Hi, the chemistry labs we supply keep asking for a floor-standing recirculating chiller: an open cold bath that also pumps its coolant through a reactor jacket or an evaporator's condenser and back. They'd run it all day, sometimes stand a flask straight in the bath, and push the machine from room to room. Count on 500 a year.

It should hold at least 45 L of glycol-water or ethanol and get down to -25 °C, with 6 kW of cooling at a 0 °C bath, in rooms up to 35 °C. A 10 L flask, 280 mm across, has to go in from above. The coolant needs at least 5 m of head. Customers use silicone hose of 13 to 14 mm bore, and the drain must end in a G1/2 thread. Power is 380 V three-phase from a five-pin 16 A socket. With everything that sticks out or swings out, it gets a bay 1.1 m wide and 1 m deep. Keep it under 1,350 mm high, so that people can reach in, and under 190 kg empty. Full, it mustn't tip when tilted 10°. The lid should lift with less than 20 N, no vent may be wider than 12 mm, and the controls get splashed and wiped with ethanol.

Parts and labour should stay under 2,800 euros. We're a sheet-metal shop with refrigeration fitters. There's no money for press dies or moulds, and our tube bender takes lengths of 6 m at most.

The designer's answer:

**1. What the cabinet has to carry and reject**

The liquid weighs about 55 kg, on top of up to 190 kg of machine. At 6 kW of cooling and 3.5 kW of compressor input, 9.5 kW must leave as warm air. I design the cold side for -30 °C, to have 5 K in hand.

**2. Three floors, to fit the bay**

The lagged tank is 562 mm across and the condenser 403. Side by side they make 965 mm, and valves and levers add 288: 1,253 mm, too wide for the bay. So I stack them. Compressor and condenser stand on the base at 110 mm, the pump on a shelf at 655 and the tank on a shelf at 815. The heavy compressor sits low, and the pump lies below the liquid and is always flooded. The cabinet body is 630 x 730 mm.

**3. A frame that stops under the tank**

A 3 mm base, two 2 mm shelves and four 30 mm square posts are welded together. A full-height frame would add mass and welding around the tank, and the 2,800 euros leave little room for that. Instead, four 1.2 mm panels and the deck are screwed into a closed box above the tank shelf, while the tank itself is bolted to the frame. The usual rule, 220 kg over three of the four castors, gives 73 kg each; I buy 100 kg castors, the front pair braked. On an uneven floor a diagonal pair can carry 110 kg each: the maker must allow that, or heavier ones are needed.

**4. A round tank on insulating feet**

The tank is 304, 510 mm inside. A square one would hold more in the same width, but leaves corners outside a round coil, slow to chill and awkward to wipe. A rolled shell has none, and a single seam. Up to the return there are 265 mm: 0.204 m² x 265 mm = 54 L, less 3.2 L of coil.

Foam 25 mm thick surrounds wall and floor: 0.74 m² x 0.036 / 0.025 x 65 K = 69 W through it in a room at 35 °C. The tank stands on four plastic insulators, about 180 N each, so no steel foot crosses the foam.

**5. The evaporator lies in the bath**

A plate exchanger outside would cool only while the pump runs, and its narrow passages could freeze. A coil also cools flasks with the outlet shut. It is 19.05 mm copper, nickel-plated against the coolant, with 7.75 turns on a radius of 222 mm. That gives 0.68 m² in the liquid; 6 kW then needs about 15 K at an assumed 600 W/m²K.

The whole coil is 11.8 m long, so it is wound in two lengths of under 6 m and joined by a brazed coupling. Its turns lie just outside the 420 mm bath opening. Its outlet tail does stand inside the opening, 166 mm from the tank's centre, which still clears a centred 280 mm flask.

**6. Air in at the front, out at the sides and rear**

The condenser core, 400 x 500 mm, stands close behind the front grille. Its casing and a shroud lead the air to a 350 mm fan. At an estimated 1,900 m³/h, 9.5 kW warms the air by about 16 K. Grille slots are 4 mm wide and the right panel's vents 9 mm. A switch stops the compressor at 28 bar.

**7. Coolant loop without a shaft seal**

A sealed shaft would wear and weep in cold alcohol, so the pump is magnetically driven and rated for 6 m of head. Liquid falls through a strainer into it and leaves through a ball valve and a barb with 16 mm crests, which stretch the 13 to 14 mm hose. This barb and the return fitting have bores of 11 mm, the narrowest tubes in the loop. Return liquid enters just above the fill level. A second floor outlet feeds the low drain valve, which ends in G1/2.

**8. Keeping frost off the cold parts**

Cold lines get foam tape, 19 mm thick in still air and at least 9 mm in the fan's warm air. The expansion valve's head stays bare, though it may sweat: inside the foam it could grow colder than the bulb, and the valve would lose control. Bare too are the outlet valve and the hose fittings outside the right panel, which may frost.

**9. Controls behind one foil**

Separate buttons would each need a seal, and embossed keys a tool. One flat polyester foil, glued all round, has six keys printed on it and carries a clear pane over the display. The switches are 10 mm high and end flush with the panel's face, right under the foil. Mains gear sits in its own box, sealed to the rear panel; the controller board sees only 12 V. A separate temperature limiter and a level switch can stop compressor and pump without the board.

**Making, at 500 a year**

- Grilles and side panels: turret-punched and folded. Each grille has 748 cut-outs, which suits standard punches better than laser piercing.
- Other sheet parts: laser-cut and folded, with clinch nuts where screws go.
- Tank shell, collar and lid ring: cut flat, rolled, one TIG seam.
- Coil, pipes and refrigerant lines: bent on the tube bender, at about two diameters or more, with straights between bends.
- Sockets, nipples and hose fittings: turned from 304.
- Foil and ramp label: printed flat and cut with a plotter's knife.

**Bought**

Compressor, condenser, fan, pump, refrigerant vessels and valves, ball valves, hoses, sensors, switchgear, castors and fasteners.

**Assembly**

1. Weld and coat the frame; bolt on the castors.
2. Fit condenser with fan, vessels and compressor; place the refrigerant lines.
3. Weld the tank, braze in the coil, add sensors, insulators and foam; lower it on to its shelf and lines and bolt it down.
4. Braze the last joints, leak-test, charge, then wrap the cold parts.
5. Fit and wrap pump, pipes and hoses, then fit the switch box.
6. Fit front and rear panels, then the sides.
7. Add valves, grilles, deck, strainer and lid; test the earth and run it.

**Check against the brief**

- 45 L: met, about 50 L below the return.
- -25 °C, and 6 kW at 0 °C: to be tested.
- Rooms to 35 °C: missed in one case. Above about 32 °C, pulling down a warm bath may trip the pressure switch. The expansion valve therefore limits suction pressure (MOP). Its setting still has to be worked out: above -15 °C, at which the coil draws 6 kW from a 0 °C bath, and low enough to stay under 28 bar in a room at 35 °C. Warm baths will cool more slowly.
- 280 mm flask: met for a round-bodied one, which stands to the right of the strainer, 30 mm high. For a flat base of the full 280 mm the strainer has to be lifted out.
- 5 m of head: met at the pump, rated for 6 m; what is left at the outlet, and the flow with cold, thick glycol, are to be tested.
- Hose of 13 to 14 mm and G1/2 drain: met, by 16 mm crests and the drain valve's own thread.
- Mains: met; compressor, fan and pump take 4.04 kW, about 8 A of 16.
- All-day running and moves between rooms: not shown yet; a day's run at 35 °C and rolling full over door sills are to be tested.
- Bay of 1,100 x 1,000 mm: met; 918 mm wide with the drain lever swung out, about 830 deep with the breaker cover open.
- Height under 1,350 mm: met, 1,213 mm over the lid handle and 1,233 over the vapour nozzle.
- Mass under 190 kg: met, 165 kg.
- 10° tilt: met. With castors turned inward the wheels stand 218 mm from the centre line; a centre of gravity 800 mm up shifts by 141.
- Lid under 20 N: 17 N by weight; on its seal, which may stick or freeze, and while a filling jacket draws air into the tank, it is to be tested.
- Vents up to 12 mm: met, 9 mm at most.
- Splashes and ethanol on the controls: to be tested.
- No dies or moulds: met. Embossed keys would take a small tool, so the foil is flat and its keys are only printed.
- Tube up to 6 m: met, but only just. The lower coil takes 5.96 m, which leaves 40 mm for trimming.
- 2,800 euros: not costed. Punched and folded sheet, the short frame and catalogue units serve it.

Trade-offs, with what stays open:

- There is no drip tray, so frost thawing off the outlet fittings wets the floor; a tray there is still to be drawn.
- The right panel comes off only after the outlet valve and the inlet nut.
- About 0.2 L stays in the pump after draining.
- A braked castor must be swung outward to reach its pedal, and the brakes are for level floors. A 10° ramp pulls with 220 x 9.81 x sin 10° = 375 N, more than the front pair holds, so a label on the front forbids parking on ramps. The buyer has to be asked about ramps; parking there needs stronger brakes.
- The lid is a single unlagged sheet, so it may frost, and warm ethanol needs a ventilated room. Lying bare on the deck, the lid would vent the tank into that room, so it closes on a seal. Its 17 N press on 1.37 m of seal with only 12 N/m, which calls for a soft silicone lip. A nozzle at the rear of the deck, over a slot 9 mm wide, takes the vapour. From there 3 m of hose, which are to come in the box but aren't in the model yet, lead to the lab's extraction; they must end at a gap before the inlet so that no suction holds the lid down. Whether the lip closes all round is to be tested, and what escapes from the open bath has to be measured. Above about 13 °C ethanol vapour can ignite, and the model's switches aren't explosion-proof: as ethanol is often filled in warmer than that, protected switchgear, or ventilation that keeps the vapour away from it, must be worked out.
- Whether the light drain bracket stands the tightening of its valve is to be tested.

**Next**

1. Work out the MOP setting and order the valve by it; the model that follows names none. For sale in the EU, first replace the model's R404A: its GWP of 3,922 bars it from new chillers.
2. Hold the release until that is done, the open points above are settled, the tests are passed and the cost is worked out.

design.py (build123d, millimetres) builds the pieces and their assembly, and ends with product, the parts list, where each made piece names the folder of its shop programs. Its other words: bodies: what moves as one, the first standing still; joins: how the copies of a body hold; joints: a tree, each at 0 in the pose drawn; loose: taken away before the rest moves; stops: copies that meet at the end of a range; followers: pushed along until they touch; rolls: how it runs on the floor; springs: their two ends; cables: drawn only; order: each copy with the way it comes from, and how far; show: about six seconds of the product at work; along: threaded on before the wire is fixed; carries: the load of its use; yearly: how many are made in a year; spec: the ratings, loads, sizes and flows of such a product. Part 1 of 3:

FILE: design.py
"""Open-bath recirculating chiller, 50 L, -30 C."""
from math import acos, cos, degrees, radians, sin, tan

from build123d import *


# Cabinet
HALF_W, BEVEL, POST_FACE, SEAM = 315, 22, 20, 1
HALF_D = 365
SHEET, SHELF_T, BASE_T = 1.2, 2, 3
Z_SKIRT, Z_SEAM, Z_BAND, Z_TOP = 85, 655, 1155, 1171
Z_BASE, Z_TANK_SHELF = 110, 815
Z_PANEL = Z_TOP - 2 * SHEET
PANEL_X = HALF_W - BEVEL - POST_FACE - SEAM
RETURN, FOOT = 15, 45  # edges of the panels
POST, POST_X, POST_Y, SHELF_Y, SHELF_RIM = 30, 270, 318, 345, 20  # frame
RAIL_W, RAIL_H, RAIL_LENGTH, RAIL_Y, TANK_RAIL_Y = 40, 20, 610, (-150, 150), (-195, 165)
TUBE_WALL = 2
MOTIF_W, MOTIF_H, MOTIF_SLOT, MOTIF_WEB, MOTIF_R, DASH = 40, 25, 4, 5, 4, 8
MOTIF_PITCH, Z_MOTIFS = (MOTIF_W + MOTIF_WEB, MOTIF_H + MOTIF_WEB), 380
GRILLE_MOTIFS, SIDE_MOTIFS = (11, 17, Z_MOTIFS), (13, 16, Z_MOTIFS + MOTIF_PITCH[1] / 2)  # columns, rows, middle
VENT, VENT_PITCH, VENTS = (75, 9), (90, 20), (7, 23)
TAB_X, TAB_W, TAB_H = 180, 30, 9
M3_CLEAR, M4_CLEAR, M6_CLEAR, M8_CLEAR, M4_CLINCH, M6_CLINCH, STUD_D, WASHER_T = 3.4, 4.5, 6.6, 9, 5.4, 8.7, 5, 0.8
Z_LOW_SCREW, Z_MID_SCREW, Z_DECK_SCREW = Z_SKIRT + 8, Z_SEAM - 12, Z_BAND + 6.5
GRILLE_SCREW_X, DECK_SCREW_X = 200, 224
SIDE_SCREW_Y, FOOT_SCREW_X, FOOT_SCREW_Y = 250, 230, 334
DECK_PLAY, DECK_HOLE, SCREW_SLOT, DRAIN_SLOT = 0.8, 5, 7.5, 34

# Castors
CASTOR_X, CASTOR_Y, WHEEL_D, WHEEL_W, TRAIL, AXLE = 251, 285, 75, 26, 33, 10
CASTOR_H, CASTOR_PLATE, CASTOR_HOLES = Z_BASE - BASE_T, (90, 62, 3), (72, 45)
PEDAL_PIVOT, PEDAL_L, PEDAL_SWING = Vector(-22, 0, 80.4), 78, 14
FORK_T, FORK_GAP, FORK_NOSE = 2.5, WHEEL_W + 0.4, 25
CAM_L, CAM_T, CAM_TIP, CAM_FLANK, CAM_DROOP, STOP_D, STOP_ARM = 17, 6, 1, 45, PEDAL_SWING / 2, 5, 12  # the pedal's tail
LATCH_T, LATCH_STEM, LATCH_PLAY, LATCH_TRAVEL = 3, (7, 23), 0.1, (-1, 1.5)
SPRING_WIRE, SPRING_D, SPRING_FREE, SPRING_L = 2, 12, 23.5, 18
LATCH_NOSE = PEDAL_PIVOT + Vector((CAM_L * sin(radians(CAM_FLANK)) + LATCH_T / 2) / sin(radians(CAM_FLANK + CAM_DROOP)), 0, 0)
LATCH_HEAD = FORK_NOSE - FORK_T - SPRING_L - LATCH_NOSE.X

# Controls, as (x, z) on the front panel
GAUGE, GAUGE_D, GAUGE_PCD = (-172, 1057), 68, 78
LAMP, LAMP_D, LAMP_HOLE = (-99, 1111), 29, 22.3
OVERLAY, OVERLAY_SIZE, OVERLAY_R, OVERLAY_T = (0, 1021.5), (120, 213), 10, 0.3
RAMP_LABEL, RAMP_LABEL_SIZE = (165, 1057), (90, 60)
DISPLAY, DISPLAY_SIZE = (-12, 1061), (71, 52)
ARROWS, RED_KEY, BLUE_KEY = (-10.5, 1011.5), (18, 14), (25, 14)
RED_KEYS = [(ARROWS[0] + x, ARROWS[1] + z) for x, z in ((-24, 0), (0, 11.5), (0, -11.5), (24, 0))]
BLUE_KEYS = [(41.5, 1057), (41.5, 1033.5)]
KEYS = {**dict.fromkeys(RED_KEYS, RED_KEY), **dict.fromkeys(BLUE_KEYS, BLUE_KEY)}
KEY_PLAY, SWITCH_H, SWITCH_TRAVEL, PLUNGER_D, PANE_T, PANE_LAP = 0.5, 10, 0.25, 3.5, 1, 2.5
BOARD, BOARD_SIZE, BOARD_T, STANDOFF = (0, 1020), (114, 180), 1.6, 10
BOARD_POSTS = [(s * x, z) for x, z in ((28, 952), (51, 1012), (51, 1104)) for s in (-1, 1)]
TERMINAL_X, TERMINAL_Z = {"supply": -42, "lamp": -24, "contactor": -6, "pump": 12, "probe": 42}, 936

# Tank and coil
TANK_Y, TANK_R, FLOOR_T, RIM, FOAM_T = -15, 255, 2, 18, 25
Z_FLOOR = Z_TANK_SHELF + FOAM_T + FLOOR_T
TANK_FEET, INSULATOR_D, INSULATOR_TAP = [(x, TANK_Y + y) for x in (-140, 140) for y in (-145, 145)], 30, 10
GASKET, GASKET_GAP, WELD_PLAY = (540, 520), 6.4, 0.15
Z_RIM = Z_TOP - 2 * SHEET - GASKET_GAP
BATH_D, COLLAR_H, LID_D, LID_RING_D, LID_RING_H = 420, 20, 450, 416, 12
LID_SEAL, Z_LID, VAPOUR_PORT, VAPOUR_SLOT = (446, 426), Z_TOP + 3, (0, TANK_Y + 246), (14.5, 9)  # the port lies between lid and tank wall
HANDLE_D, HANDLE_SPAN, HANDLE_H = 8, 100, 34
COIL_D, COIL_WALL, COIL_R, COIL_PITCH, COIL_START, Z_COIL = 19.05, 1.5, 222, 25, 210, 890
LOWER_TURNS, UPPER_TURNS, COIL_BEND, COIL_LEAD, COIL_INWARD, Z_TAILS = 4, 3.75, 40, 40, 60, 575
STRIP_T, STRIP_NOTCHES, STRIP_ANGLES = 2, 8, (15, 135, 255)
SLEEVE_D, SLEEVE_WALL, SLEEVE_L, SLEEVE_PROUD = 22.2, 1.5, 20, 6

# Coolant: taper threads R1/2 wedge PTFE tape in parallel G1/2 sockets (ISO 7-1); barbs take hose of 13 to 14 bore
G_HALF, G_PITCH, G_DRILL, G_CLEAR, G_LENGTH, G_DEPTH, RELIEF_D, RELIEF_W = 20.955, 1.814, 19.1, 21.5, 16, 16.5, 18, 3
TAPER, GAUGE_LENGTH, THREAD_GAP = 1 / 16, 8.2, 5  # a turn and a half past hand-tight, the hexagon still stands off
HEX, HEX_H, NIPPLE_BORE, SOCKET_D, SOCKET_L, SOCKET_LAP = 24, 8, 13, 28, 28, 6
BARB_D, BARB_ROOT, BARB_BORE, BARB_L, BARB_PITCH, BARBS = 16, 14.8, 11, 35, 5.5, 4
INLET_HEX, INLET_NECK, INLET_NUT_H, INLET_STUB = 27, 10, 7, 30
PORT_Y, Z_INLET, Z_OUTLET, OUTLET_PROUD, VALVE_L, GROMMET_HOLE = 255, 1115, 762, 18, 54, 36
DRAIN_Y, Z_DRAIN, DRAIN_PROUD = -285, 130, 4
PIPE_D, SUCTION_D, PIPE_WALL, PIPE_BEND, HOSE_WALL, HOSE_LAP, HOSE_BEND = 19, 25, 1.2, 38, 3, 26, 40
TAIL_L, TAIL_WALL, TAIL_BARB, TAIL_PITCH = 62, 1.5, 1, 5  # barb crests are 1.13 and 1.17 times the hoses' bores
RETURN_ANGLE, SUCTION, DRAIN, PROBE, LEVEL = 50, (-85, 20), (-205, -125), (215, -95), (-200, 100)
PUMP, PUMP_AXIS, PUMP_NOZZLE, PUMP_HOLES = (40, 20), 79, (55, 90), [(x, y) for x in (70, 170) for y in (-66, 66)]
PUMP_D, PUMP_HEAD = 116, 20
BRACKET_T, BRACKET_W, BRACKET_FOOT, BRACKET_SPAN, BRACKET_HOLES = 3, 70, 32, 70, [(-20, y) for y in (-24, 24)]
DRAIN_BRACKET_X, DRAIN_BRACKET_FOOT = -270, 30

# Refrigeration
FINS_X, FINS_Y, Z_FINS, END_PLATE, HEADER_X, Z_HEADERS = 200, (-345, -225), (120, 620), 1.5, 250, (155, 585)
CASING_Y = (SHEET + 2 - HALF_D, FINS_Y[1] + 20)  # the casing ducts the core to the grille, and takes the shroud clear of the fins
Z_FAN, SHROUD_Y, FAN_D, FAN_PCD, FAN_RING = sum(Z_FINS) / 2, -160, 350, 422, 45
CONDENSER_FEET = [(x, y) for x in (-215, 215) for y in (FINS_Y[0], FINS_Y[1] + 5)]
SHROUD_SCREWS = [(CASING_Y[1] - 9, Z_FAN + z) for z in (-190, 190)]
COMPRESSOR, COMPRESSOR_D, COMPRESSOR_H, COMPRESSOR_FEET, MOUNT_H = (40, 170), 230, 365, 190, 22
FOOT_T, MOUNT_NECK, MOUNT_BORE, MOUNT_LIP, MOUNT_FREE = 4, 19, 12, 5, 2
MOUNT_SLEEVE = MOUNT_H + FOOT_T + MOUNT_LIP + MOUNT_FREE
RECEIVER, RECEIVER_H, ACCUMULATOR, ACCUMULATOR_D, ACCUMULATOR_H, ACCUMULATOR_PORT = (-215, 30), 185, (-175, 240), 120, 260, 30
CUTOUT, CUTOUT_SCREW, HIGH_TAP, TAP_HOLE = (255, 205), 25, Vector(HEADER_X, 310, 305), 3
GAS_D, LIQUID_D, VAPOUR_D, VAPOUR_WALL, LINE_WALL, LAP = 12.7, 9.52, 22.2, 1.5, 0.8, 10
DRIER_L, GLASS_L, TXV_L = 110, 60, 50
WRAP, LAGGING = 9, 19  # foam in the fan's warm air, and in still air, where it keeps its skin over a dew point of 17 C

# Switch box
BOX_X, BOX_Y, BOX_W, BOX_H, BOX_T, BOX_SEAL, Z_RAIL, DIN_LENGTH, DIN_H, MODULE_H = -80, 286, 340, 250, 2, 4, 990, 320, 7.5, 84
GEAR = {"Terminals": (-132, 30), "Breaker": (-80, 72), "Fuse": (-34, 18), "Protector": (-6, 36), "Contactor": (31, 36), "Pump relay": (59, 18), "Supply": (87, 36),
        "Limiter": (124, 36)}
WINDOW_X, WINDOW, COVER, COVER_T, FLAP, COVER_HOLES = BOX_X - 70.5, (94, 48), (132, 76), 3, (102, 58, 24), (58, 28)
SEAL_W, SEAL_T = 10, 6
BOX_SCREWS, DIN_SCREW_X = [(BOX_X + x, BOX_Y + 36) for x in (-150, -50, 50, 150)], 153
GLAND, LOOM, SIGNALS, CAPILLARY, CABLE_HOLE = (-200, 870), (-60, 305), (325, 1030), (-130, -20), 20
BOX_EARTH, PANEL_EARTH, FRAME_EARTH = (-160, 900), (-130, 870), (-15, 305)

X, Y, Z = Vector(1, 0, 0), Vector(0, 1, 0), Vector(0, 0, 1)
UP, DOWN = (Align.CENTER, Align.CENTER, Align.MIN), (Align.CENTER, Align.CENTER, Align.MAX)
BOTH = (-1, 1)


def at(point, z=Z, x=None):
    """The place at a point whose z axis looks along z."""
    return Plane(point, x_dir=x or (Y if abs(Vector(z).X) > 0.9 else X), z_dir=z).location


def polar(r, angle, z=0):
    return Vector(r * cos(radians(angle)), r * sin(radians(angle)), z)


def on_tank(r, angle, z):
    return polar(r, angle, z) + Y * TANK_Y


def corners(x, y):
    return [(-x, -y), (x, -y), (x, y), (-x, y)]


# Coil: a helix with a tail down through the tank floor at each end
COIL_END = COIL_START + 360 * (LOWER_TURNS + UPPER_TURNS)
COIL_FOOT = on_tank(COIL_R, COIL_START, Z_COIL)
COIL_JOINT = COIL_FOOT + Z * COIL_PITCH * LOWER_TURNS
COIL_HEAD = on_tank(COIL_R, COIL_END, COIL_JOINT.Z + COIL_PITCH * UPPER_TURNS)
COIL_KNEE = COIL_HEAD + polar(COIL_LEAD + COIL_BEND * tan(radians(COIL_INWARD / 2)), COIL_END + 90)
INLET_TAIL = tuple(COIL_FOOT + polar(COIL_LEAD + COIL_BEND, COIL_START - 90))[:2]
OUTLET_TAIL = tuple(COIL_KNEE + polar(COIL_LEAD + COIL_BEND * (1 + tan(radians(COIL_INWARD / 2))), COIL_END + 90 + COIL_INWARD))[:2]
LOWER_LEG = [(*INLET_TAIL, Z_TAILS), (*INLET_TAIL, Z_COIL), COIL_FOOT]
UPPER_LEG = [COIL_HEAD, COIL_KNEE, (*OUTLET_TAIL, COIL_HEAD.Z), (*OUTLET_TAIL, Z_TAILS)]

# Pipes and lines: corner points, outside diameter, wall, bend radius
WALL_X = HALF_W - SHEET
SUPPLY_END, DRAIN_END = [HALF_W + proud - SOCKET_L + SOCKET_LAP for proud in (OUTLET_PROUD, DRAIN_PROUD)]
DRAIN_X, Z_STUBS = -DRAIN_END + 30 + PIPE_BEND, Z_FLOOR - TAIL_L
Z_COMPRESSOR = Z_BASE + MOUNT_H
Z_DRIER = Z_BASE + RECEIVER_H - LAP
Z_GLASS = Z_DRIER + DRIER_L - LAP
Z_TXV = Z_TAILS + LAP - TXV_L
RECEIVER_IN, DISCHARGE, INTAKE = Vector(0, -65, 140), Vector(100, 90, 100), Vector(0, -40, COMPRESSOR_H + 20)
LOW_TAP, CHARGE_TAP = Vector(0, -145, 250), Vector(145, 0, 270)
BULB_D, BULB_L, Z_BULB = 12, 50, Z_TAILS + 25
BULB_X, Z_TAIL_WRAP = -(COIL_D + BULB_D) / 2, Z_BULB + BULB_L
RECEIVER_PORT = Vector(*RECEIVER, Z_BASE) + RECEIVER_IN + Y * LAP
DISCHARGE_PORT = Vector(*COMPRESSOR, Z_COMPRESSOR) + DISCHARGE - Y * LAP
INTAKE_PORT = Vector(*COMPRESSOR, Z_COMPRESSOR) + INTAKE - Z * LAP
TRAP_IN, TRAP_OUT = [Vector(*ACCUMULATOR, Z_BASE + ACCUMULATOR_H - LAP) + Y * s * ACCUMULATOR_PORT for s in BOTH]
HEADER_Y = FINS_Y[1] + 30
RETURN_KNEE = on_tank((PORT_Y - TANK_Y) / sin(radians(RETURN_ANGLE)), RETURN_ANGLE, Z_INLET)
PIPE = (PIPE_D, PIPE_WALL, PIPE_BEND)
SUPPLY_TIP, DRAIN_TIP = Vector(PUMP[0], PUMP[1] + PUMP_NOZZLE[1] + 5, Z_OUTLET), Vector(DRAIN_X, DRAIN[1], Z_DRAIN + 2 * PIPE_BEND + TAIL_L)
TAILS = [(Vector(*DRAIN, Z_FLOOR), -Z), (on_tank(TANK_R - 4, RETURN_ANGLE, Z_INLET), polar(1, RETURN_ANGLE)), (SUPPLY_TIP + Y * TAIL_L, -Y), (DRAIN_TIP - Z * TAIL_L, Z),
         (Vector(*VAPOUR_PORT, Z_TOP), Z)]
SUPPLY_PIPE = ([TAILS[2][0], (PUMP[0], PORT_Y, Z_OUTLET), (SUPPLY_END, PORT_Y, Z_OUTLET)], *PIPE)
DRAIN_PIPE = ([(-DRAIN_END, DRAIN_Y, Z_DRAIN), (DRAIN_X, DRAIN_Y, Z_DRAIN), (DRAIN_X, DRAIN[1], Z_DRAIN), TAILS[3][0]], *PIPE)
DISCHARGE_LINE = ([DISCHARGE_PORT, (DISCHARGE_PORT.X, HIGH_TAP.Y, DISCHARGE_PORT.Z), (HEADER_X, HIGH_TAP.Y, DISCHARGE_PORT.Z), (HEADER_X, HIGH_TAP.Y, 380),
                   (HEADER_X, 130, 380), (HEADER_X, 130, Z_HEADERS[1]), (HEADER_X, HEADER_Y - LAP, Z_HEADERS[1])], GAS_D, LINE_WALL, 26)
CONDENSER_LINE = ([(HEADER_X, HEADER_Y - LAP, Z_HEADERS[0]), (HEADER_X, -75, Z_HEADERS[0]), (RECEIVER[0], -75, Z_HEADERS[0]),
                   (RECEIVER[0], -75, RECEIVER_PORT.Z), RECEIVER_PORT], LIQUID_D, LINE_WALL, 20)
LIQUID_LINE = ([(*RECEIVER, Z_GLASS + GLASS_L - LAP), (*RECEIVER, 490), (*INLET_TAIL, 490), (*INLET_TAIL, Z_TXV + LAP)], LIQUID_D, LINE_WALL, 20)
SUCTION_LINE = ([TRAP_IN, (TRAP_IN.X, TRAP_IN.Y, 470), (*OUTLET_TAIL, 470), (*OUTLET_TAIL, Z_TAILS + LAP)], VAPOUR_D, VAPOUR_WALL, 45)
INTAKE_LINE = ([TRAP_OUT, *[(x, y, 595) for x, y in ((TRAP_OUT.X, TRAP_OUT.Y), (180, TRAP_OUT.Y), (180, INTAKE_PORT.Y), (INTAKE_PORT.X, INTAKE_PORT.Y))], INTAKE_PORT],
               VAPOUR_D, VAPOUR_WALL, 45)  # its loop takes up the compressor's rocking
Z_HOSES, Z_PUMP = Z_STUBS + HOSE_LAP, Z_SEAM + PUMP_AXIS
SUCTION_HOSE = [(*SUCTION, Z_HOSES), (*SUCTION, Z_PUMP), (PUMP[0] - PUMP_NOZZLE[0] + HOSE_LAP, PUMP[1], Z_PUMP)]
SUPPLY_HOSE = [SUPPLY_TIP - Y * (5 + HOSE_LAP), SUPPLY_TIP + Y * HOSE_LAP]
DRAIN_HOSE = [(*DRAIN, Z_HOSES), (*DRAIN, 600), (DRAIN_X, DRAIN[1], 400), DRAIN_TIP - Z * HOSE_LAP]
RETURN_HOSE = [TAILS[1][0] + TAILS[1][1] * (TAIL_L - HOSE_LAP), RETURN_KNEE, (WALL_X - HEX_H - INLET_STUB + HOSE_LAP, PORT_Y, Z_INLET)]
HOSE_D, SUCTION_HOSE_D = PIPE_D + 2 * HOSE_WALL, SUCTION_D + 2 * HOSE_WALL

# Holes that several pieces share, as (x, y) or (along the face, z)
CASTORS = corners(CASTOR_X, CASTOR_Y)
CASTOR_BOLTS = [(x + u, y + v) for x, y in CASTORS for u, v in corners(CASTOR_HOLES[0] / 2, CASTOR_HOLES[1] / 2)]
MOUNTS = [(COMPRESSOR[0] + u, COMPRESSOR[1] + v) for u, v in corners(COMPRESSOR_FEET / 2, COMPRESSOR_FEET / 2)]
CUTOUT_SCREWS = [(CUTOUT[0], CUTOUT[1] + s * CUTOUT_SCREW) for s in BOTH]
PUMP_BOLTS = [(PUMP[0] + x, PUMP[1] + y) for x, y in PUMP_HOLES]
BRACKETS = [HALF_W + OUTLET_PROUD - SOCKET_L - k * BRACKET_SPAN for k in range(2)]
BRACKET_SCREWS = [(x + u, PORT_Y + v) for x in BRACKETS for u, v in BRACKET_HOLES]
DRAIN_BOLTS = [CASTOR_BOLTS[0], CASTOR_BOLTS[3]]
FOOT_SCREWS = corners(FOOT_SCREW_X, FOOT_SCREW_Y)
SIDE_SCREWS = [(s * SIDE_SCREW_Y, z) for z in (Z_LOW_SCREW, Z_MID_SCREW) for s in BOTH]
GRILLE_SCREWS = [(s * GRILLE_SCREW_X, Z_LOW_SCREW) for s in BOTH]
DECK_SCREWS = [(s * DECK_SCREW_X, Z_DECK_SCREW) for s in BOTH]
GAUGE_SCREWS = [tuple(Vector(GAUGE) + polar(GAUGE_PCD / 2, a))[:2] for a in (90, 210, 330)]
FAN_BOLTS = [tuple(polar(FAN_PCD / 2, a))[:2] for a in (45, 135, 225, 315)]
RIGHT_PORTS = [((PORT_Y, Z_INLET), G_CLEAR), ((PORT_Y, Z_OUTLET), GROMMET_HOLE)]
COVER_SCREWS = [(u - WINDOW_X, Z_RAIL + v) for u, v in corners(*COVER_HOLES)]
# What passes the tank's floor: (place, hole in the floor, in the foam pad, inside its wrap)
FLOOR_HOLES = [(SUCTION, SUCTION_D, SUCTION_D, SUCTION_HOSE_D), (DRAIN, PIPE_D, PIPE_D, HOSE_D), *[(p, SLEEVE_D, SLEEVE_D, COIL_D) for p in (INLET_TAIL, OUTLET_TAIL)],
               *[(p, G_DRILL, SOCKET_D, SOCKET_D) for p in (PROBE, LEVEL)]]
FRONT, RIGHT, REAR, LEFT = [Rot(0, 0, 90 * k) * Plane.XZ.offset(HALF_W if k % 2 else HALF_D).location for k in range(4)]


def flange(a, b, t, *outside):
    """The sheet bent down from the edge a-b of a plate under z = 0, with an inside radius of t.
    outside: the corners of its outer face, as (out from the edge, down)."""
    along = Vector(b) - Vector(a)
    with BuildPart() as part:
        with BuildSketch(Plane(a, x_dir=along.cross(Z), z_dir=-along)):
            with BuildLine():
                FilletPolyline((-t, 0), *[(u, -v) for u, v in outside], radius=2 * t)
                offset(amount=t, side=Side.RIGHT)
            make_face()
            split(bisect_by=Plane.YZ)
        extrude(amount=-along.length)
    return part.part


def rims(outline, t, depths):
    """Square flanges on the edges of an anticlockwise outline, by their depths; 0 leaves an edge plain."""
    return [flange(a, b, t, (2 * t, 0), (2 * t, depth)) for a, b, depth in zip(outline, outline[1:] + outline[:1], depths) if depth]


def pierced(outline, cutouts, t):
    """A plate under z = 0 with its cut-outs."""
    return Solid.extrude(Face(Wire.make_polygon(outline), [face.outer_wire() for face in cutouts]), -Z * t)


def vented(panel, cutouts):
    """A folded panel with a field of vents through its two large faces."""
    *rest, outer, inner = panel.faces().sort_by(SortBy.AREA)
    wires = [face.outer_wire() for face in cutouts]
    skins = [Face(face.outer_wire(), face.inner_wires() + [Pos(0, 0, face.center().Z) * wire for wire in wires]) for face in (outer, inner)]
    return Solid(Shell(rest + skins + [wall for wire in wires for wall in Shell.extrude(wire, -Z * SHEET).faces()]))


def drill(places, d, depth=None):
    """Holes in the part that is being built."""
    with Locations(*places):
        Cylinder(d / 2, 2 * (depth or 2 * BASE_T), mode=Mode.SUBTRACT)


def turned(*profile):
    """A solid of revolution about z from (diameter, z) corners."""
    with BuildPart() as part:
        with BuildSketch(Plane.XZ):
            Polygon([(d / 2, z) for d, z in profile], align=None)
        revolve(axis=Axis.Z)
    return part.part


def ring(outside, bore, z0, z1):
    return turned((bore, z0), (outside, z0), (outside, z1), (bore, z1))


def hexagon(flats, z0, z1):
    with BuildPart() as part:
        with BuildSketch(Plane.XY.offset(z0)):
            RegularPolygon(flats / 2, 6, major_radius=False)
        extrude(amount=z1 - z0)
    return part.part


def route(points, radius):
    with BuildLine() as line:
        FilletPolyline(*points, radius=radius) if len(points) > 2 else Line(*points)
    return line.wire()


def pipe(points, d, wall, radius):
    """A tube through corner points; without a wall, a rod."""
    path = route(points, radius)
    with BuildPart() as part:
        with BuildSketch(Plane(path @ 0, z_dir=path % 0)):
            Circle(d / 2)
            if wall:
                Circle(d / 2 - wall, mode=Mode.SUBTRACT)
        sweep(path=path)
    return part.part


def motifs(columns, rows, z):
    """The fret pattern: two facing brackets with a dash in each."""
    with BuildSketch() as motif:
        RectangleRounded(MOTIF_W, MOTIF_H, MOTIF_R)
        Rectangle(MOTIF_W - 2 * MOTIF_SLOT, MOTIF_H - 2 * MOTIF_SLOT, mode=Mode.SUBTRACT)
        Rectangle(2 * DASH + MOTIF_WEB, MOTIF_SLOT)
        Rectangle(MOTIF_WEB, MOTIF_H, mode=Mode.SUBTRACT)
    return [Pos(0, z) * place * face for place in GridLocations(*MOTIF_PITCH, columns, rows).local_locations for face in motif.faces()]


def discs(points, d):
    return [Face(Wire.make_circle(d / 2, Plane(point))) for point in points]


def oblong(point, size, r, more=0):
    with BuildSketch() as outline:
        with Locations(point):
            RectangleRounded(size[0] + 2 * more, size[1] + 2 * more, r)
    return outline.face()


def slot(point, length, width, angle=90):
    with BuildSketch() as outline:
        with Locations(point):
            SlotOverall(length, width, rotation=angle)
    return outline.face()


# Frame

def tray(half_y, t, depth):
    """A floor with four flanges, notched at the corners for the posts."""
    x, y = WALL_X - 2 * t, half_y - 2 * t
    half = [(-POST_X, -y), (POST_X, -y), (POST_X, -POST_Y), (x, -POST_Y), (x, POST_Y), (POST_X, POST_Y)]
    outline = half + [(-u, -v) for u, v in half]
    with BuildPart() as part:
        add(pierced(outline, [], t))
        add(rims(outline, t, [depth, 0, 0] * 4))
    return part.part


def make_base():
    with BuildPart() as part:
        add(tray(HALF_D - SHEET, BASE_T, Z_BASE - Z_SKIRT))
        drill(CASTOR_BOLTS + MOUNTS + [RECEIVER, ACCUMULATOR], M8_CLEAR)
        drill(CONDENSER_FEET, M6_CLEAR)
        drill(CUTOUT_SCREWS, M4_CLINCH)
        drill([Pos(0, 0, -Z_BASE) * face * Pos(p) for face in (FRONT, REAR) for p in GRILLE_SCREWS], M4_CLINCH)
        drill([Pos(0, 0, -Z_BASE) * face * Pos(p) for face in (LEFT, RIGHT) for p in SIDE_SCREWS[:2]], M4_CLINCH)
    return part.part


def make_pump_shelf():
    with BuildPart() as part:
        add(tray(SHELF_Y, SHELF_T, SHELF_RIM))
        for point, *_, d in FLOOR_HOLES[1:4]:
            drill([point], d + 2 * LAGGING)
        drill([LOOM, CAPILLARY], CABLE_HOLE)
        drill(PUMP_BOLTS, M6_CLEAR)
        drill(FOOT_SCREWS, M4_CLEAR)
        drill(BRACKET_SCREWS, M4_CLINCH)
        drill([Pos(0, 0, -Z_SEAM) * face * Pos(p) for face in (LEFT, RIGHT) for p in SIDE_SCREWS[2:]], M4_CLINCH)
    return part.part


def make_tank_shelf():
    with BuildPart() as part:
        add(tray(SHELF_Y, SHELF_T, SHELF_RIM))
        for point, *_, d in FLOOR_HOLES:
            drill([point], d + 2 * LAGGING)
        drill(TANK_FEET, M6_CLEAR)
        drill([LOOM], CABLE_HOLE + 10)
        drill(BOX_SCREWS, M4_CLINCH)
        drill([FRAME_EARTH], STUD_D)
    return part.part


def box_tube(w, h, length):
    with BuildPart() as part:
        with BuildSketch():
            RectangleRounded(w, h, 1.5 * TUBE_WALL)
            offset(amount=-TUBE_WALL, mode=Mode.SUBTRACT)
        extrude(amount=length)
    return part.part


def make_post():
    return box_tube(POST, POST, Z_TANK_SHELF + 10 - (Z_BASE - BASE_T - 10))


def make_rail():
    return box_tube(RAIL_W, RAIL_H, RAIL_LENGTH)


# Panels: x along the face, y the height above the floor, z outward

def side_panel(ports):
    """A side whose ends fold round the bevelled corners to the seams. It hangs from the pump shelf, as front and rear do; slots take up the frame's height."""
    half, run = HALF_D - BEVEL - 2 * SHEET, 2 * SHEET
    outline = [(-half, Z_SKIRT), (half, Z_SKIRT), (half, Z_PANEL), (-half, Z_PANEL)]
    corner = [(run, 0), (run + BEVEL, BEVEL), (run + BEVEL, BEVEL + POST_FACE)]
    with BuildPart() as part:
        screws = [slot(point, SCREW_SLOT, M4_CLEAR) for point in SIDE_SCREWS[:2]] + discs(SIDE_SCREWS[2:], M4_CLEAR) + discs(DECK_SCREWS, M4_CLINCH)
        add(pierced(outline, [discs([point], d)[0] for point, d in ports] + screws, SHEET))
        add([flange(outline[k], outline[k - 3], SHEET, *corner) for k in (1, 3)])
    return part.part


DRAIN_NOTCH = ((-DRAIN_Y, Z_DRAIN - 23), DRAIN_SLOT + 46, DRAIN_SLOT)


def left_tray():  # its notch lets it lift off over the drain while the bath is full
    return side_panel([]) - extrude(slot(*DRAIN_NOTCH), 2 * SHEET, both=True)


def make_left_panel():
    return vented(left_tray(), motifs(*SIDE_MOTIFS))


def make_right_panel():
    vent = slot((0, Z_MOTIFS), *VENT, 0)
    return vented(side_panel(RIGHT_PORTS), [place * vent for place in GridLocations(*VENT_PITCH, *VENTS).local_locations])


def upper_panel(cutouts):
    """Its foot is screwed to the pump shelf and takes the grille's tabs."""
    half, low = PANEL_X - 2 * SHEET, Z_SEAM + 2 * SHEET
    outline = [(-half, low), (half, low), (half, Z_PANEL), (-half, Z_PANEL)]
    with BuildPart() as part:
        add(pierced(outline, cutouts + discs(DECK_SCREWS, M4_CLINCH), SHEET))
        add(rims(outline, SHEET, [FOOT, RETURN, 0, RETURN]))
        drill([at((s * FOOT_SCREW_X, Z_SEAM, FOOT_SCREW_Y - HALF_D), Y) for s in BOTH], M4_CLINCH)
        with Locations(*[(s * TAB_X, Z_SEAM, SHEET / 2 - RETURN) for s in BOTH]):
            Box(TAB_W + 1, 4 * SHEET, SHEET + 0.6, mode=Mode.SUBTRACT)
    return part.part


def make_front_panel():
    windows = [oblong(DISPLAY, DISPLAY_SIZE, 1, PANE_LAP + 0.3)] + [oblong(key, size, 0.5, KEY_PLAY) for key, size in KEYS.items()]
    return upper_panel(windows + discs([GAUGE], GAUGE_D + 0.5) + discs(GAUGE_SCREWS, M3_CLEAR) + discs([LAMP], LAMP_HOLE) + discs(BOARD_POSTS, 4.2))


def make_rear_panel():  # breaker and fuse stand in its window, under a cover
    window = [oblong((-WINDOW_X, Z_RAIL), WINDOW, 1)] + discs(COVER_SCREWS, M4_CLINCH)
    return upper_panel(window + discs([(-GLAND[0], GLAND[1])], 25.5) + discs([(-PANEL_EARTH[0], PANEL_EARTH[1])], STUD_D))


def grille_tray():
    half, top = PANEL_X - 2 * SHEET, Z_SEAM - SEAM
    outline = [(-half, Z_SKIRT), (half, Z_SKIRT), (half, top - 2 * SHEET), (-half, top - 2 * SHEET)]
    with BuildPart() as part:
        add(pierced(outline, discs(GRILLE_SCREWS, M4_CLEAR), SHEET))
        tabs = [at((s * TAB_X, top - SHEET, 2 * SHEET - RETURN), -Y, X) * flange((-TAB_W / 2, 0), (TAB_W / 2, 0), SHEET, (2 * SHEET, 0), (2 * SHEET, TAB_H)) for s in BOTH]
        add(rims(outline, SHEET, [0, RETURN, RETURN - 2 * SHEET, RETURN]) + tabs)
    return part.part


def make_grille():
    return vented(grille_tray(), motifs(*GRILLE_MOTIFS))


def make_deck():
    x, y, cut = HALF_W + DECK_PLAY - SHEET, HALF_D + DECK_PLAY - SHEET, BEVEL - 2 * SHEET * (1 - tan(radians(22.5))) / 2
    half = [(cut - x, -y), (x - cut, -y), (x, cut - y), (x, y - cut)]
    outline = half + [(-u, -v) for u, v in half]
    with BuildPart() as part:
        add(pierced(outline, discs([(0, TANK_Y)], BATH_D) + [slot(VAPOUR_PORT, *VAPOUR_SLOT, 0)], SHEET))
        add(rims(outline, SHEET, [Z_TOP - Z_BAND] * 8))
        drill([Pos(0, 0, -Z_TOP) * face * Pos(p) for face in (FRONT, RIGHT, REAR, LEFT) for p in DECK_SCREWS], DECK_HOLE)
    return part.part


def make_deck_collar():  # stiffens the deck against the gasket and covers the opening's edge
    return ring(BATH_D + 2 * SHEET, BATH_D, 0, COLLAR_H)


def make_lid():
    with BuildPart() as part:
        Cylinder(LID_D / 2, SHEET, align=UP)
        drill([(s * HANDLE_SPAN / 2, 0) for s in BOTH], M4_CLEAR)
    return part.part


def make_lid_ring():
    return ring(LID_RING_D, LID_RING_D - 2 * SHEET, 0, LID_RING_H)


HANDLE = ([(-HANDLE_SPAN / 2, 0, 0), (-HANDLE_SPAN / 2, 0, HANDLE_H), (HANDLE_SPAN / 2, 0, HANDLE_H), (HANDLE_SPAN / 2, 0, 0)], HANDLE_D, 0, 12)
HANDLE_TAP, HANDLE_DRILL, HANDLE_PILOT = 11, 14, 3.3


def make_lid_handle():
    with BuildPart() as part:
        with BuildSketch(Plane(HANDLE[0][0])):
            Circle(HANDLE_D / 2)
        sweep(path=route(HANDLE[0], HANDLE[3]))
        drill([(s * HANDLE_SPAN / 2, 0) for s in BOTH], 4, HANDLE_TAP)
        drill([(s * HANDLE_SPAN / 2, 0) for s in BOTH], HANDLE_PILOT, HANDLE_DRILL)
    return part.part


def make_ramp_label():  # forbids parking on ramps
    with BuildPart() as part:
        extrude(oblong((0, 0), RAMP_LABEL_SIZE, 3), OVERLAY_T)
    return part.part


def make_overlay():  # a flat self-adhesive foil that seals the panel, with the keys printed on it
    with BuildPart() as part:
        with BuildSketch():
            RectangleRounded(*OVERLAY_SIZE, OVERLAY_R)
            add(oblong(Vector(DISPLAY) - Vector(OVERLAY), DISPLAY_SIZE, 1), mode=Mode.SUBTRACT)
        extrude(amount=OVERLAY_T)
    return part.part


def make_window():  # the foil's clear field is a pane that is stuck under it
    with BuildPart() as part:
        extrude(oblong((0, 0), DISPLAY_SIZE, 1, PANE_LAP), -PANE_T)
    return part.part


def make_board():
    with BuildPart() as part:
        with BuildSketch():
            Rectangle(*BOARD_SIZE)
        extrude(amount=BOARD_T)
        drill([Vector(post) - Vector(BOARD) for post in BOARD_POSTS], 3.2)
    return part.part


# Tank, about its own axis

def make_tank_shell():
    with BuildPart() as part:
        add(ring(2 * (TANK_R + SHEET), 2 * TANK_R, 0, Z_RIM - Z_FLOOR))
        drill([at(polar(TANK_R, RETURN_ANGLE, Z_INLET - Z_FLOOR), polar(1, RETURN_ANGLE), Z)], PIPE_D + WELD_PLAY)
    return part.part


def make_tank_floor():
    with BuildPart() as part:
        with BuildSketch():
            Circle(TANK_R + SHEET)
            add([face for (x, y), d, *_ in FLOOR_HOLES for face in discs([(x, y - TANK_Y)], d + WELD_PLAY)], mode=Mode.SUBTRACT)
        extrude(amount=-FLOOR_T)
    return part.part


def make_tank_rim():
    return ring(2 * (TANK_R + RIM), 2 * TANK_R, 0, SHEET)


def make_foam_jacket():  # a sheet of closed-cell rubber foam, wrapped round the shell and glued
    with BuildPart() as part:
        add(ring(2 * (TANK_R + SHEET + FOAM_T), 2 * (TANK_R + SHEET), 0, Z_RIM - Z_TANK_SHELF))
        drill([at(polar(TANK_R, RETURN_ANGLE, Z_INLET - Z_TANK_SHELF), polar(1, RETURN_ANGLE), Z)], HOSE_D, 2 * FOAM_T)
    return part.part


def make_foam_pad():  # the same sheet under the floor; the tank stands on insulators
    with BuildPart() as part:
        Cylinder(TANK_R + SHEET, FOAM_T, align=UP)
        for (x, y), d in [(row[0], row[2]) for row in FLOOR_HOLES] + [(foot, INSULATOR_D) for foot in TANK_FEET]:
            drill([(x, y - TANK_Y)], d, FOAM_T)
    return part.part


def make_tail_sleeve():  # welded in the floor; a tail of the coil is brazed in it from inside the bath
    return ring(SLEEVE_D, SLEEVE_D - 2 * SLEEVE_WALL, SLEEVE_PROUD - SLEEVE_L, SLEEVE_PROUD)


def coil(start, turns, leg):
    with BuildPart() as quarter:
        with BuildSketch(Plane.XZ):
            with Locations((COIL_R, 0)):
                Circle(COIL_D / 2)
                Circle(COIL_D / 2 - COIL_WALL, mode=Mode.SUBTRACT)
        sweep(path=Edge.make_helix(COIL_PITCH, COIL_PITCH / 4, COIL_R), is_frenet=True)
    winding = [Pos(0, TANK_Y, start.Z + k * COIL_PITCH / 4) * Rot(0, 0, COIL_START + 90 * k) * quarter.solid() for k in range(int(4 * turns))]
    return pipe(leg, COIL_D, COIL_WALL, COIL_BEND).solid().fuse(*winding, glue=True, tol=0.001)


def make_lower_coil():  # the coil is wound in two lengths of under 6 m
    return coil(COIL_FOOT, LOWER_TURNS, LOWER_LEG)


def make_upper_coil():
    return coil(COIL_JOINT, UPPER_TURNS, UPPER_LEG)


def make_coil_strip():  # x outward from the tube, y up from the lowest turn
    with BuildPart() as part:
        with BuildSketch():
            with Locations((-6, -18)):
                Rectangle(TANK_R - COIL_R + 6, COIL_PITCH * (STRIP_NOTCHES - 1) + 48, align=Align.MIN)
            with Locations(*[(-COIL_D / 2, k * COIL_PITCH) for k in range(STRIP_NOTCHES)]):
                SlotCenterToCenter(COIL_D, COIL_D + 0.2, mode=Mode.SUBTRACT)
        extrude(amount=STRIP_T / 2, both=True)
    return part.part


# Coolant fittings: the mouth or shoulder lies at z = 0

def tail_end(d, length):
    """A nozzle with two barbs and a seat for the clamp behind them, from its tip, as (diameter, z)."""
    barbs = [p for k in (1, 2) for p in ((d + 2 * TAIL_BARB, length - k * TAIL_PITCH + TAIL_BARB), (d, length - k * TAIL_PITCH))]
    return [(d - TAIL_BARB, length), *barbs, (d, 0)]


def hose_tail(d, length=TAIL_L):
    return turned((d - 2 * TAIL_WALL, length), *tail_end(d, length), (d - 2 * TAIL_WALL, 0))


def make_suction_stub():
    return hose_tail(SUCTION_D)


def make_hose_tail():  # welded to the tank, a pipe or, as the vapour nozzle, the deck
    return hose_tail(PIPE_D)


def make_supply_pipe():
    return pipe(*SUPPLY_PIPE)


def make_drain_pipe():
    return pipe(*DRAIN_PIPE)


def make_socket():  # G1/2 female
    return turned((G_DRILL, -SOCKET_L), (SOCKET_D, -SOCKET_L), (SOCKET_D, -0.5), (SOCKET_D - 1, 0), (G_HALF, 0), (G_HALF, -G_DEPTH), (G_DRILL, -G_DEPTH))


# Ends of fittings, from the tip to the hexagon, as (diameter, length from the shoulder)
MALE_END = [(RELIEF_D, G_LENGTH), *[(G_HALF + (G_LENGTH - GAUGE_LENGTH - z) * TAPER, z) for z in (G_LENGTH - 1.2, RELIEF_W)], (RELIEF_D, RELIEF_W), (RELIEF_D, 0)]
BARB_END = [p for k in range(BARBS) for p in ((BARB_ROOT, BARB_L - k * BARB_PITCH), (BARB_D, BARB_L - (k + 1) * BARB_PITCH + 1))] + \
    [(BARB_ROOT, BARB_L - BARBS * BARB_PITCH), (BARB_D, BARB_L - (BARBS + 1) * BARB_PITCH + 1), (BARB_D, 0)]
NECK_END = [(RELIEF_D, INLET_NECK), (G_HALF, INLET_NECK - 1.5), (G_HALF, RELIEF_W), (RELIEF_D, RELIEF_W), (RELIEF_D, 0)]


def fitting(bore, end, lower=MALE_END, flats=HEX):
    """A hexagon between two ends."""
    chamfer = [(flats, 0), (flats + 5, -1.5)]
    profile = [(d, -z) for d, z in lower + chamfer] + [(d, HEX_H + z) for d, z in reversed(end + chamfer)]
    with BuildPart() as part:
        add(turned((bore, profile[0][1]), *profile, (bore, profile[-1][1])))
        add(hexagon(flats, profile[0][1], profile[-1][1]), mode=Mode.INTERSECT)
    return part.part


def make_nipple():
    return fitting(NIPPLE_BORE, MALE_END)


def make_hose_barb():
    return fitting(BARB_BORE, BARB_END)


def make_inlet_fitting():  # a bulkhead with a hose at each end: its G1/2 thread is dry, and only takes the nut
    return fitting(BARB_BORE, [(d, z + INLET_NECK) for d, z in BARB_END] + NECK_END, tail_end(PIPE_D, INLET_STUB), INLET_HEX)


def bracket(t, width, height, foot, holes, d):
    """An angle that is welded round a pipe, and takes the loads of hose and spanner."""
    outline = [(-width / 2, 2 * t - height), (width / 2, 2 * t - height), (width / 2, 20), (-width / 2, 20)]
    with BuildPart() as part:
        add(pierced(outline, discs([(0, 0)], PIPE_D + WELD_PLAY), t))
        add(rims(outline, t, [foot]))
        drill([at((y, -height, x), Y) for x, y in holes], d)
    return part.part


def make_outlet_bracket():
    return bracket(BRACKET_T, BRACKET_W, Z_OUTLET - Z_SEAM, BRACKET_FOOT, BRACKET_HOLES, M4_CLEAR)


def make_drain_bracket():
    holes = [(x - DRAIN_BRACKET_X, y - DRAIN_Y) for x, y in DRAIN_BOLTS]
    return bracket(SHELF_T, CASTOR_PLATE[1], Z_DRAIN - Z_BASE, DRAIN_BRACKET_FOOT, holes, M8_CLEAR)


# Refrigerant lines and sheet parts

def make_discharge_line():
    with BuildPart() as part:
        add(pipe(*DISCHARGE_LINE))
        drill([at(HIGH_TAP - Y * GAS_D / 2, Y)], TAP_HOLE, GAS_D / 4)
    return part.part


def make_condenser_line():
    return pipe(*CONDENSER_LINE)


def make_liquid_line():
    return pipe(*LIQUID_LINE)


def make_suction_line():
    return pipe(*SUCTION_LINE)


def make_intake_line():
    return pipe(*INTAKE_LINE)


def make_shroud():
    depth = SHROUD_Y - CASING_Y[1]
    outline = corners(FINS_X + END_PLATE - SHEET, (Z_FINS[1] - Z_FINS[0]) / 2 - 2 * SHEET)
    with BuildPart() as part:
        add(pierced(outline, discs([(0, 0)], FAN_D + 6) + discs(FAN_BOLTS, M6_CLINCH), SHEET))
        add(rims(outline, SHEET, [depth, depth + 18] * 2))
        drill([at((s * FINS_X, z - Z_FAN, y - SHROUD_Y), X) for s in BOTH for y, z in SHROUD_SCREWS], M4_CLEAR)
    return part.part


def make_switch_box():  # its walls lap at the corners, which are welded shut, and its rim is sealed to the rear panel
    outline, low = corners(BOX_W / 2 - 2 * BOX_T, BOX_H / 2 - 2 * BOX_T), -BOX_H / 2
    middle, depth = Z_TANK_SHELF - low, HALF_D - SHEET - BOX_SEAL - BOX_Y
    with BuildPart() as part:
        add(pierced(outline, discs([(s * DIN_SCREW_X, Z_RAIL - middle) for s in BOTH], M4_CLINCH) + discs([(BOX_EARTH[0] - BOX_X, BOX_EARTH[1] - middle)], STUD_D), BOX_T))
        add(rims(outline, BOX_T, [depth] * 4))
        split(bisect_by=Plane.XY.offset(-2 * BOX_T))
        with Locations((0, 0, -2 * BOX_T)):
            with GridLocations(0, BOX_H - BOX_T, 1, 2):
                Box(BOX_W, BOX_T, depth - 2 * BOX_T, align=DOWN)
            with GridLocations(BOX_W - BOX_T, 0, 2, 1):
                Box(BOX_T, BOX_H - 2 * (BOX_T + WELD_PLAY), depth - 2 * BOX_T, align=DOWN)
        drill([at((x - BOX_X, low, BOX_Y - y), Y) for x, y in BOX_SCREWS], M4_CLEAR)
        drill([at((LOOM[0] - BOX_X, low, BOX_Y - LOOM[1]), Y), at((-BOX_W / 2, SIGNALS[1] - middle, BOX_Y - SIGNALS[0]), X)], CABLE_HOLE)
    return part.part


# Bought units

def make_castor_plate():
    with BuildPart() as part:
        with BuildSketch(Plane.XY.offset(CASTOR_H)):
            RectangleRounded(*CASTOR_PLATE[:2], 8)
            add(discs(corners(CASTOR_HOLES[0] / 2, CASTOR_HOLES[1] / 2), M8_CLEAR), mode=Mode.SUBTRACT)
        extrude(amount=-CASTOR_PLATE[2])
        add(turned((0, 87), (20, 87), (20, 90.9), (12, 90.9), (12, 96), (56, 96), (56, CASTOR_H - 1), (0, CASTOR_H - 1)))
    return part.part

def make_castor_fork():
    hub = (-TRAIL, WHEEL_D / 2)
    with BuildPart() as part:
        add(ring(60, 12.1, 91, 96))
        for s in BOTH:
            with BuildSketch(Plane.XZ.offset(s * FORK_GAP / 2)):
                Polygon((-25, 92), (hub[0] - 12.5, hub[1] + 3), (hub[0] + 10, hub[1] - 8), (FORK_NOSE, 80), (FORK_NOSE, 92), align=None)
                with Locations(hub):
                    Circle(13)
            extrude(amount=s * FORK_T, dir=-Y)
        with Locations(at((hub[0], 0, hub[1]), Y)):
            add([ring(AXLE, 0, -18, 18), hexagon(14, -20, -15), hexagon(14, 15, 20)])
        drill([at(PEDAL_PIVOT, Y)], 4.1, WHEEL_W)
        with Locations(Pos(PEDAL_PIVOT) * Rot(0, CAM_DROOP, 0) * at((STOP_ARM, 0, -(CAM_T + STOP_D) / 2), Y)):  # stops the raised pedal
            Cylinder(STOP_D / 2, FORK_GAP)
        with BuildSketch(Plane.YZ.offset(FORK_NOSE)):  # the web that seats the latch's spring
            with Locations((0, LATCH_NOSE.Z - SPRING_D / 2 - 1)):
                Rectangle(FORK_GAP, 18, align=UP[1:])
            with Locations((0, LATCH_NOSE.Z)):
                Rectangle(LATCH_STEM[0] + LATCH_PLAY, LATCH_T + LATCH_PLAY, mode=Mode.SUBTRACT)
        extrude(amount=-FORK_T)
        start, end = LATCH_TRAVEL[0] - LATCH_T / 2, LATCH_TRAVEL[1] + LATCH_HEAD
        with Locations(LATCH_NOSE + X * (start + end) / 2):  # a slot in each leg guides and stops the bolt
            Box(end - start, 2 * FORK_GAP, LATCH_T + LATCH_PLAY, mode=Mode.SUBTRACT)
    return part.part


def make_castor_wheel():
    with BuildPart() as part:
        add(ring(WHEEL_D, AXLE + 0.1, -WHEEL_W / 2, WHEEL_W / 2))
        fillet(part.edges().filter_by(GeomType.CIRCLE).sort_by(SortBy.RADIUS)[-2:], 5)
    return part.part


def make_brake_pedal():  # its pointed tail snaps past the latch bolt, which then presses it on the tyre; swung outward, its tread stands 36 clear of the skirt
    with BuildPart() as part:
        with BuildSketch(Plane.XY.offset(-1.5)):
            with Locations((-PEDAL_L / 2, 0)):
                Rectangle(PEDAL_L, WHEEL_W)
            with Locations((15 - PEDAL_L, 0)):
                RectangleRounded(30, 40, 6)
        extrude(amount=3)
        with Locations(at((0, 0, 0), Y)):
            add([ring(6, 0, -WHEEL_W / 2, WHEEL_W / 2), ring(4, 0, -WHEEL_W / 2 - 3, WHEEL_W / 2 + 3)])
        with BuildSketch(Plane.XZ.rotated((0, CAM_DROOP, 0))) as cam:
            heel = CAM_L - CAM_T / 2 / tan(radians(CAM_FLANK))
            Polygon((0, -CAM_T / 2), (heel, -CAM_T / 2), (CAM_L, 0), (heel, CAM_T / 2), (0, CAM_T / 2), align=None)
            fillet(cam.vertices().sort_by(Axis.X)[-1], CAM_TIP)
        extrude(amount=WHEEL_W / 2, both=True)
    return part.part


def make_latch_bolt():  # a flat T with a round nose; its stem carries the spring
    with BuildPart() as part:
        with BuildSketch(Plane.XZ):
            Circle(LATCH_T / 2)
            with Locations((LATCH_HEAD / 2, 0)):
                Rectangle(LATCH_HEAD, LATCH_T)
        extrude(amount=FORK_GAP / 2 + FORK_T, both=True)
        with Locations(X * (LATCH_HEAD + LATCH_STEM[1] / 2)):
            Box(LATCH_STEM[1], LATCH_STEM[0], LATCH_T)
    return part.part


def make_valve_body():  # G1/2 female at both ends, along x
    half = VALVE_L / 2
    with BuildPart() as part:
        with Locations(at((0, 0, 0), X)):
            add([hexagon(25, -half, half), turned((0, -17), (27, -17), (31, -12), (31, 12), (27, 17), (0, 17))])
        Cylinder(8, 23, align=UP)
        with Locations(Pos(0, 0, 18) * Rot(0, 0, 200)):
            Cylinder(11, 3, arc_size=230, align=None)
        Sphere(10.55, mode=Mode.SUBTRACT)
        Cylinder(4.05, 23, align=UP, mode=Mode.SUBTRACT)
        drill([at((0, 0, 0), X)], NIPPLE_BORE, half)
        drill([at((s * half, 0, 0), X) for s in BOTH], G_HALF, G_LENGTH + 1)
    return part.part


def make_valve_ball():  # ball, stem and lever, open
    with BuildPart() as part:
        Sphere(10.5)
        Cylinder(4, 24, align=UP)
        drill([at((0, 0, 0), X)], NIPPLE_BORE, 11)
        with BuildSketch(Plane.XZ):
            Polygon((0, 23), (13, 23), (27, 33), (80, 33), (80, 35), (26, 35), (12, 25), (0, 25), align=None)
        extrude(amount=6, both=True)
        with BuildSketch(Plane.XZ.rotated((0, 0, 160))):
            with Locations((9.6, 21)):
                Rectangle(2.8, 5)
        revolve(axis=Axis.Z, revolution_arc=40)
        add([ring(22, 0, 23, 25), hexagon(10, 25, 30), ring(6, 0, 30, 33)])
    return part.part


def make_valve_grip():  # a sleeve that is stretched over the lever
    with BuildPart() as part:
        with BuildSketch(Plane.XY.offset(32)):
            with Locations((58, 0)):
                Rectangle(60, 15)
        extrude(amount=4)
        fillet(part.edges().filter_by(Axis.Z).group_by(Axis.X)[-1], 7)
        with Locations((54, 0, 34)):
            Box(52, 11.95, 1.95, mode=Mode.SUBTRACT)
    return part.part


def make_pump():  # suction along -x, discharge along +y, both barbed
    with BuildPart() as part:
        with Locations(at((0, 0, PUMP_AXIS), X)):
            add(turned((0, -PUMP_HEAD), (PUMP_D, -PUMP_HEAD), (PUMP_D, PUMP_HEAD), (90, PUMP_HEAD), (90, 55), (PUMP_D, 60), (PUMP_D, 220), (96, 230), (0, 230)))
        with Locations((120, 0, 0)):
            Box(130, 152, 3, align=UP)
            Box(110, 60, 25, align=UP)
        for place, d, length in ((at((0, 0, PUMP_AXIS), -X), SUCTION_D, PUMP_NOZZLE[0]), (at((0, 0, Z_OUTLET - Z_SEAM), Y), PIPE_D, PUMP_NOZZLE[1])):
            with Locations(place):
                add(hose_tail(d, length))
                add(ring(d - 2 * TAIL_WALL, 0, 0, length), mode=Mode.SUBTRACT)
        with Locations(at((0, 0, PUMP_AXIS), X)):
            add(ring(PUMP_D - 16, 0, -10, 10), mode=Mode.SUBTRACT)
        drill(PUMP_HOLES, M6_CLEAR)
    return part.part


def hose(points, nozzle):  # its bore is stretched over the nozzles
    return pipe(points, nozzle + 2 * HOSE_WALL, HOSE_WALL + 0.5, HOSE_BEND)


def hose_clamp(bore):
    d = bore + 2 * HOSE_WALL
    with BuildPart() as part:
        add(ring(d + 1.4, d, -4.5, 4.5))
        with Locations((d / 2 + 3.8, 0, 0)):
            Box(7, 14, 9)
    return part.part


def wrapping(line, *bare, t=WRAP):
    """Foam tape on a line, but for so much at each end; a negative length runs on past the end."""
    (first, *points, last), d, wall, radius = [Vector(p) for p in line[0]], *line[1:]
    ends = [end + (near - end).normalized() * free for end, near, free in zip((first, last), (points[0], points[-1]), bare)]
    return pipe([ends[0], *points, ends[1]], d + 2 * t, t, radius)


def lagged(foam, cold):
    """Foam of one piece round several cold parts."""
    with BuildPart() as part:
        add(foam)
        add(cold, mode=Mode.SUBTRACT)
    return part.part


def make_pump_wrap():  # the head and both its hoses
    head = at((*PUMP, Z_PUMP), X)
    runs = [([(*SUCTION, Z_TANK_SHELF), SUCTION_HOSE[1], (*PUMP, Z_PUMP)], SUCTION_HOSE_D), ([(*PUMP, Z_OUTLET), SUPPLY_HOSE[1]], HOSE_D)]
    foam = [head * ring(PUMP_D + 2 * LAGGING, 90, -PUMP_HEAD - LAGGING, PUMP_HEAD + LAGGING), head * ring(PUMP_D, 0, -PUMP_HEAD - LAGGING, 0)]
    return lagged(foam + [pipe(points, d + 2 * LAGGING, 0, HOSE_BEND) for points, d in runs],
                  [head * ring(PUMP_D, 0, -PUMP_HEAD, PUMP_HEAD)] + [pipe(points, d, 0, HOSE_BEND) for points, d in runs])


def make_supply_wrap():  # the pipe and both its brackets
    points, low = [SUPPLY_HOSE[1], *SUPPLY_PIPE[0][1:-1], (BRACKETS[0], PORT_Y, Z_OUTLET)], Z_SEAM + 10
    block = Pos(BRACKETS[1] - LAGGING, PORT_Y, low) * Box(BRACKET_SPAN + LAGGING + 5, BRACKET_W + 2 * LAGGING, Z_OUTLET + 2 * LAGGING - low, align=(Align.MIN, *UP[1:]))
    steel = [at((x, PORT_Y, Z_OUTLET), X) * make_outlet_bracket() for x in BRACKETS] + [at(points[-1], X) * ring(SOCKET_D, 0, 0, SOCKET_L)]
    return lagged([pipe(points, PIPE_D + 2 * LAGGING, 0, PIPE_BEND), block], [pipe(points, PIPE_D + WELD_PLAY, 0, PIPE_BEND), *steel])


def make_drain_wrap():
    return wrapping(DRAIN_PIPE, DRAIN_END + DRAIN_BRACKET_X, HOSE_LAP - TAIL_L) + wrapping((DRAIN_HOSE, HOSE_D, 0, HOSE_BEND), Z_HOSES - Z_TANK_SHELF, 0, t=LAGGING)


def make_valve_wrap():  # the expansion valve and the tail above it; the valve's head stays bare
    head = at((0, 0, TXV_L / 2), -X)
    return lagged(ring(24 + 2 * LAGGING, 0, 0, Z_TAIL_WRAP - Z_TXV),
                  [ring(24, 0, 12, TXV_L), ring(LIQUID_D + 2.6, 0, 0, 12), ring(COIL_D, 0, TXV_L, Z_TAIL_WRAP - Z_TXV), head * ring(14, 0, 0, 26), head * ring(70, 0, 24, 40)])
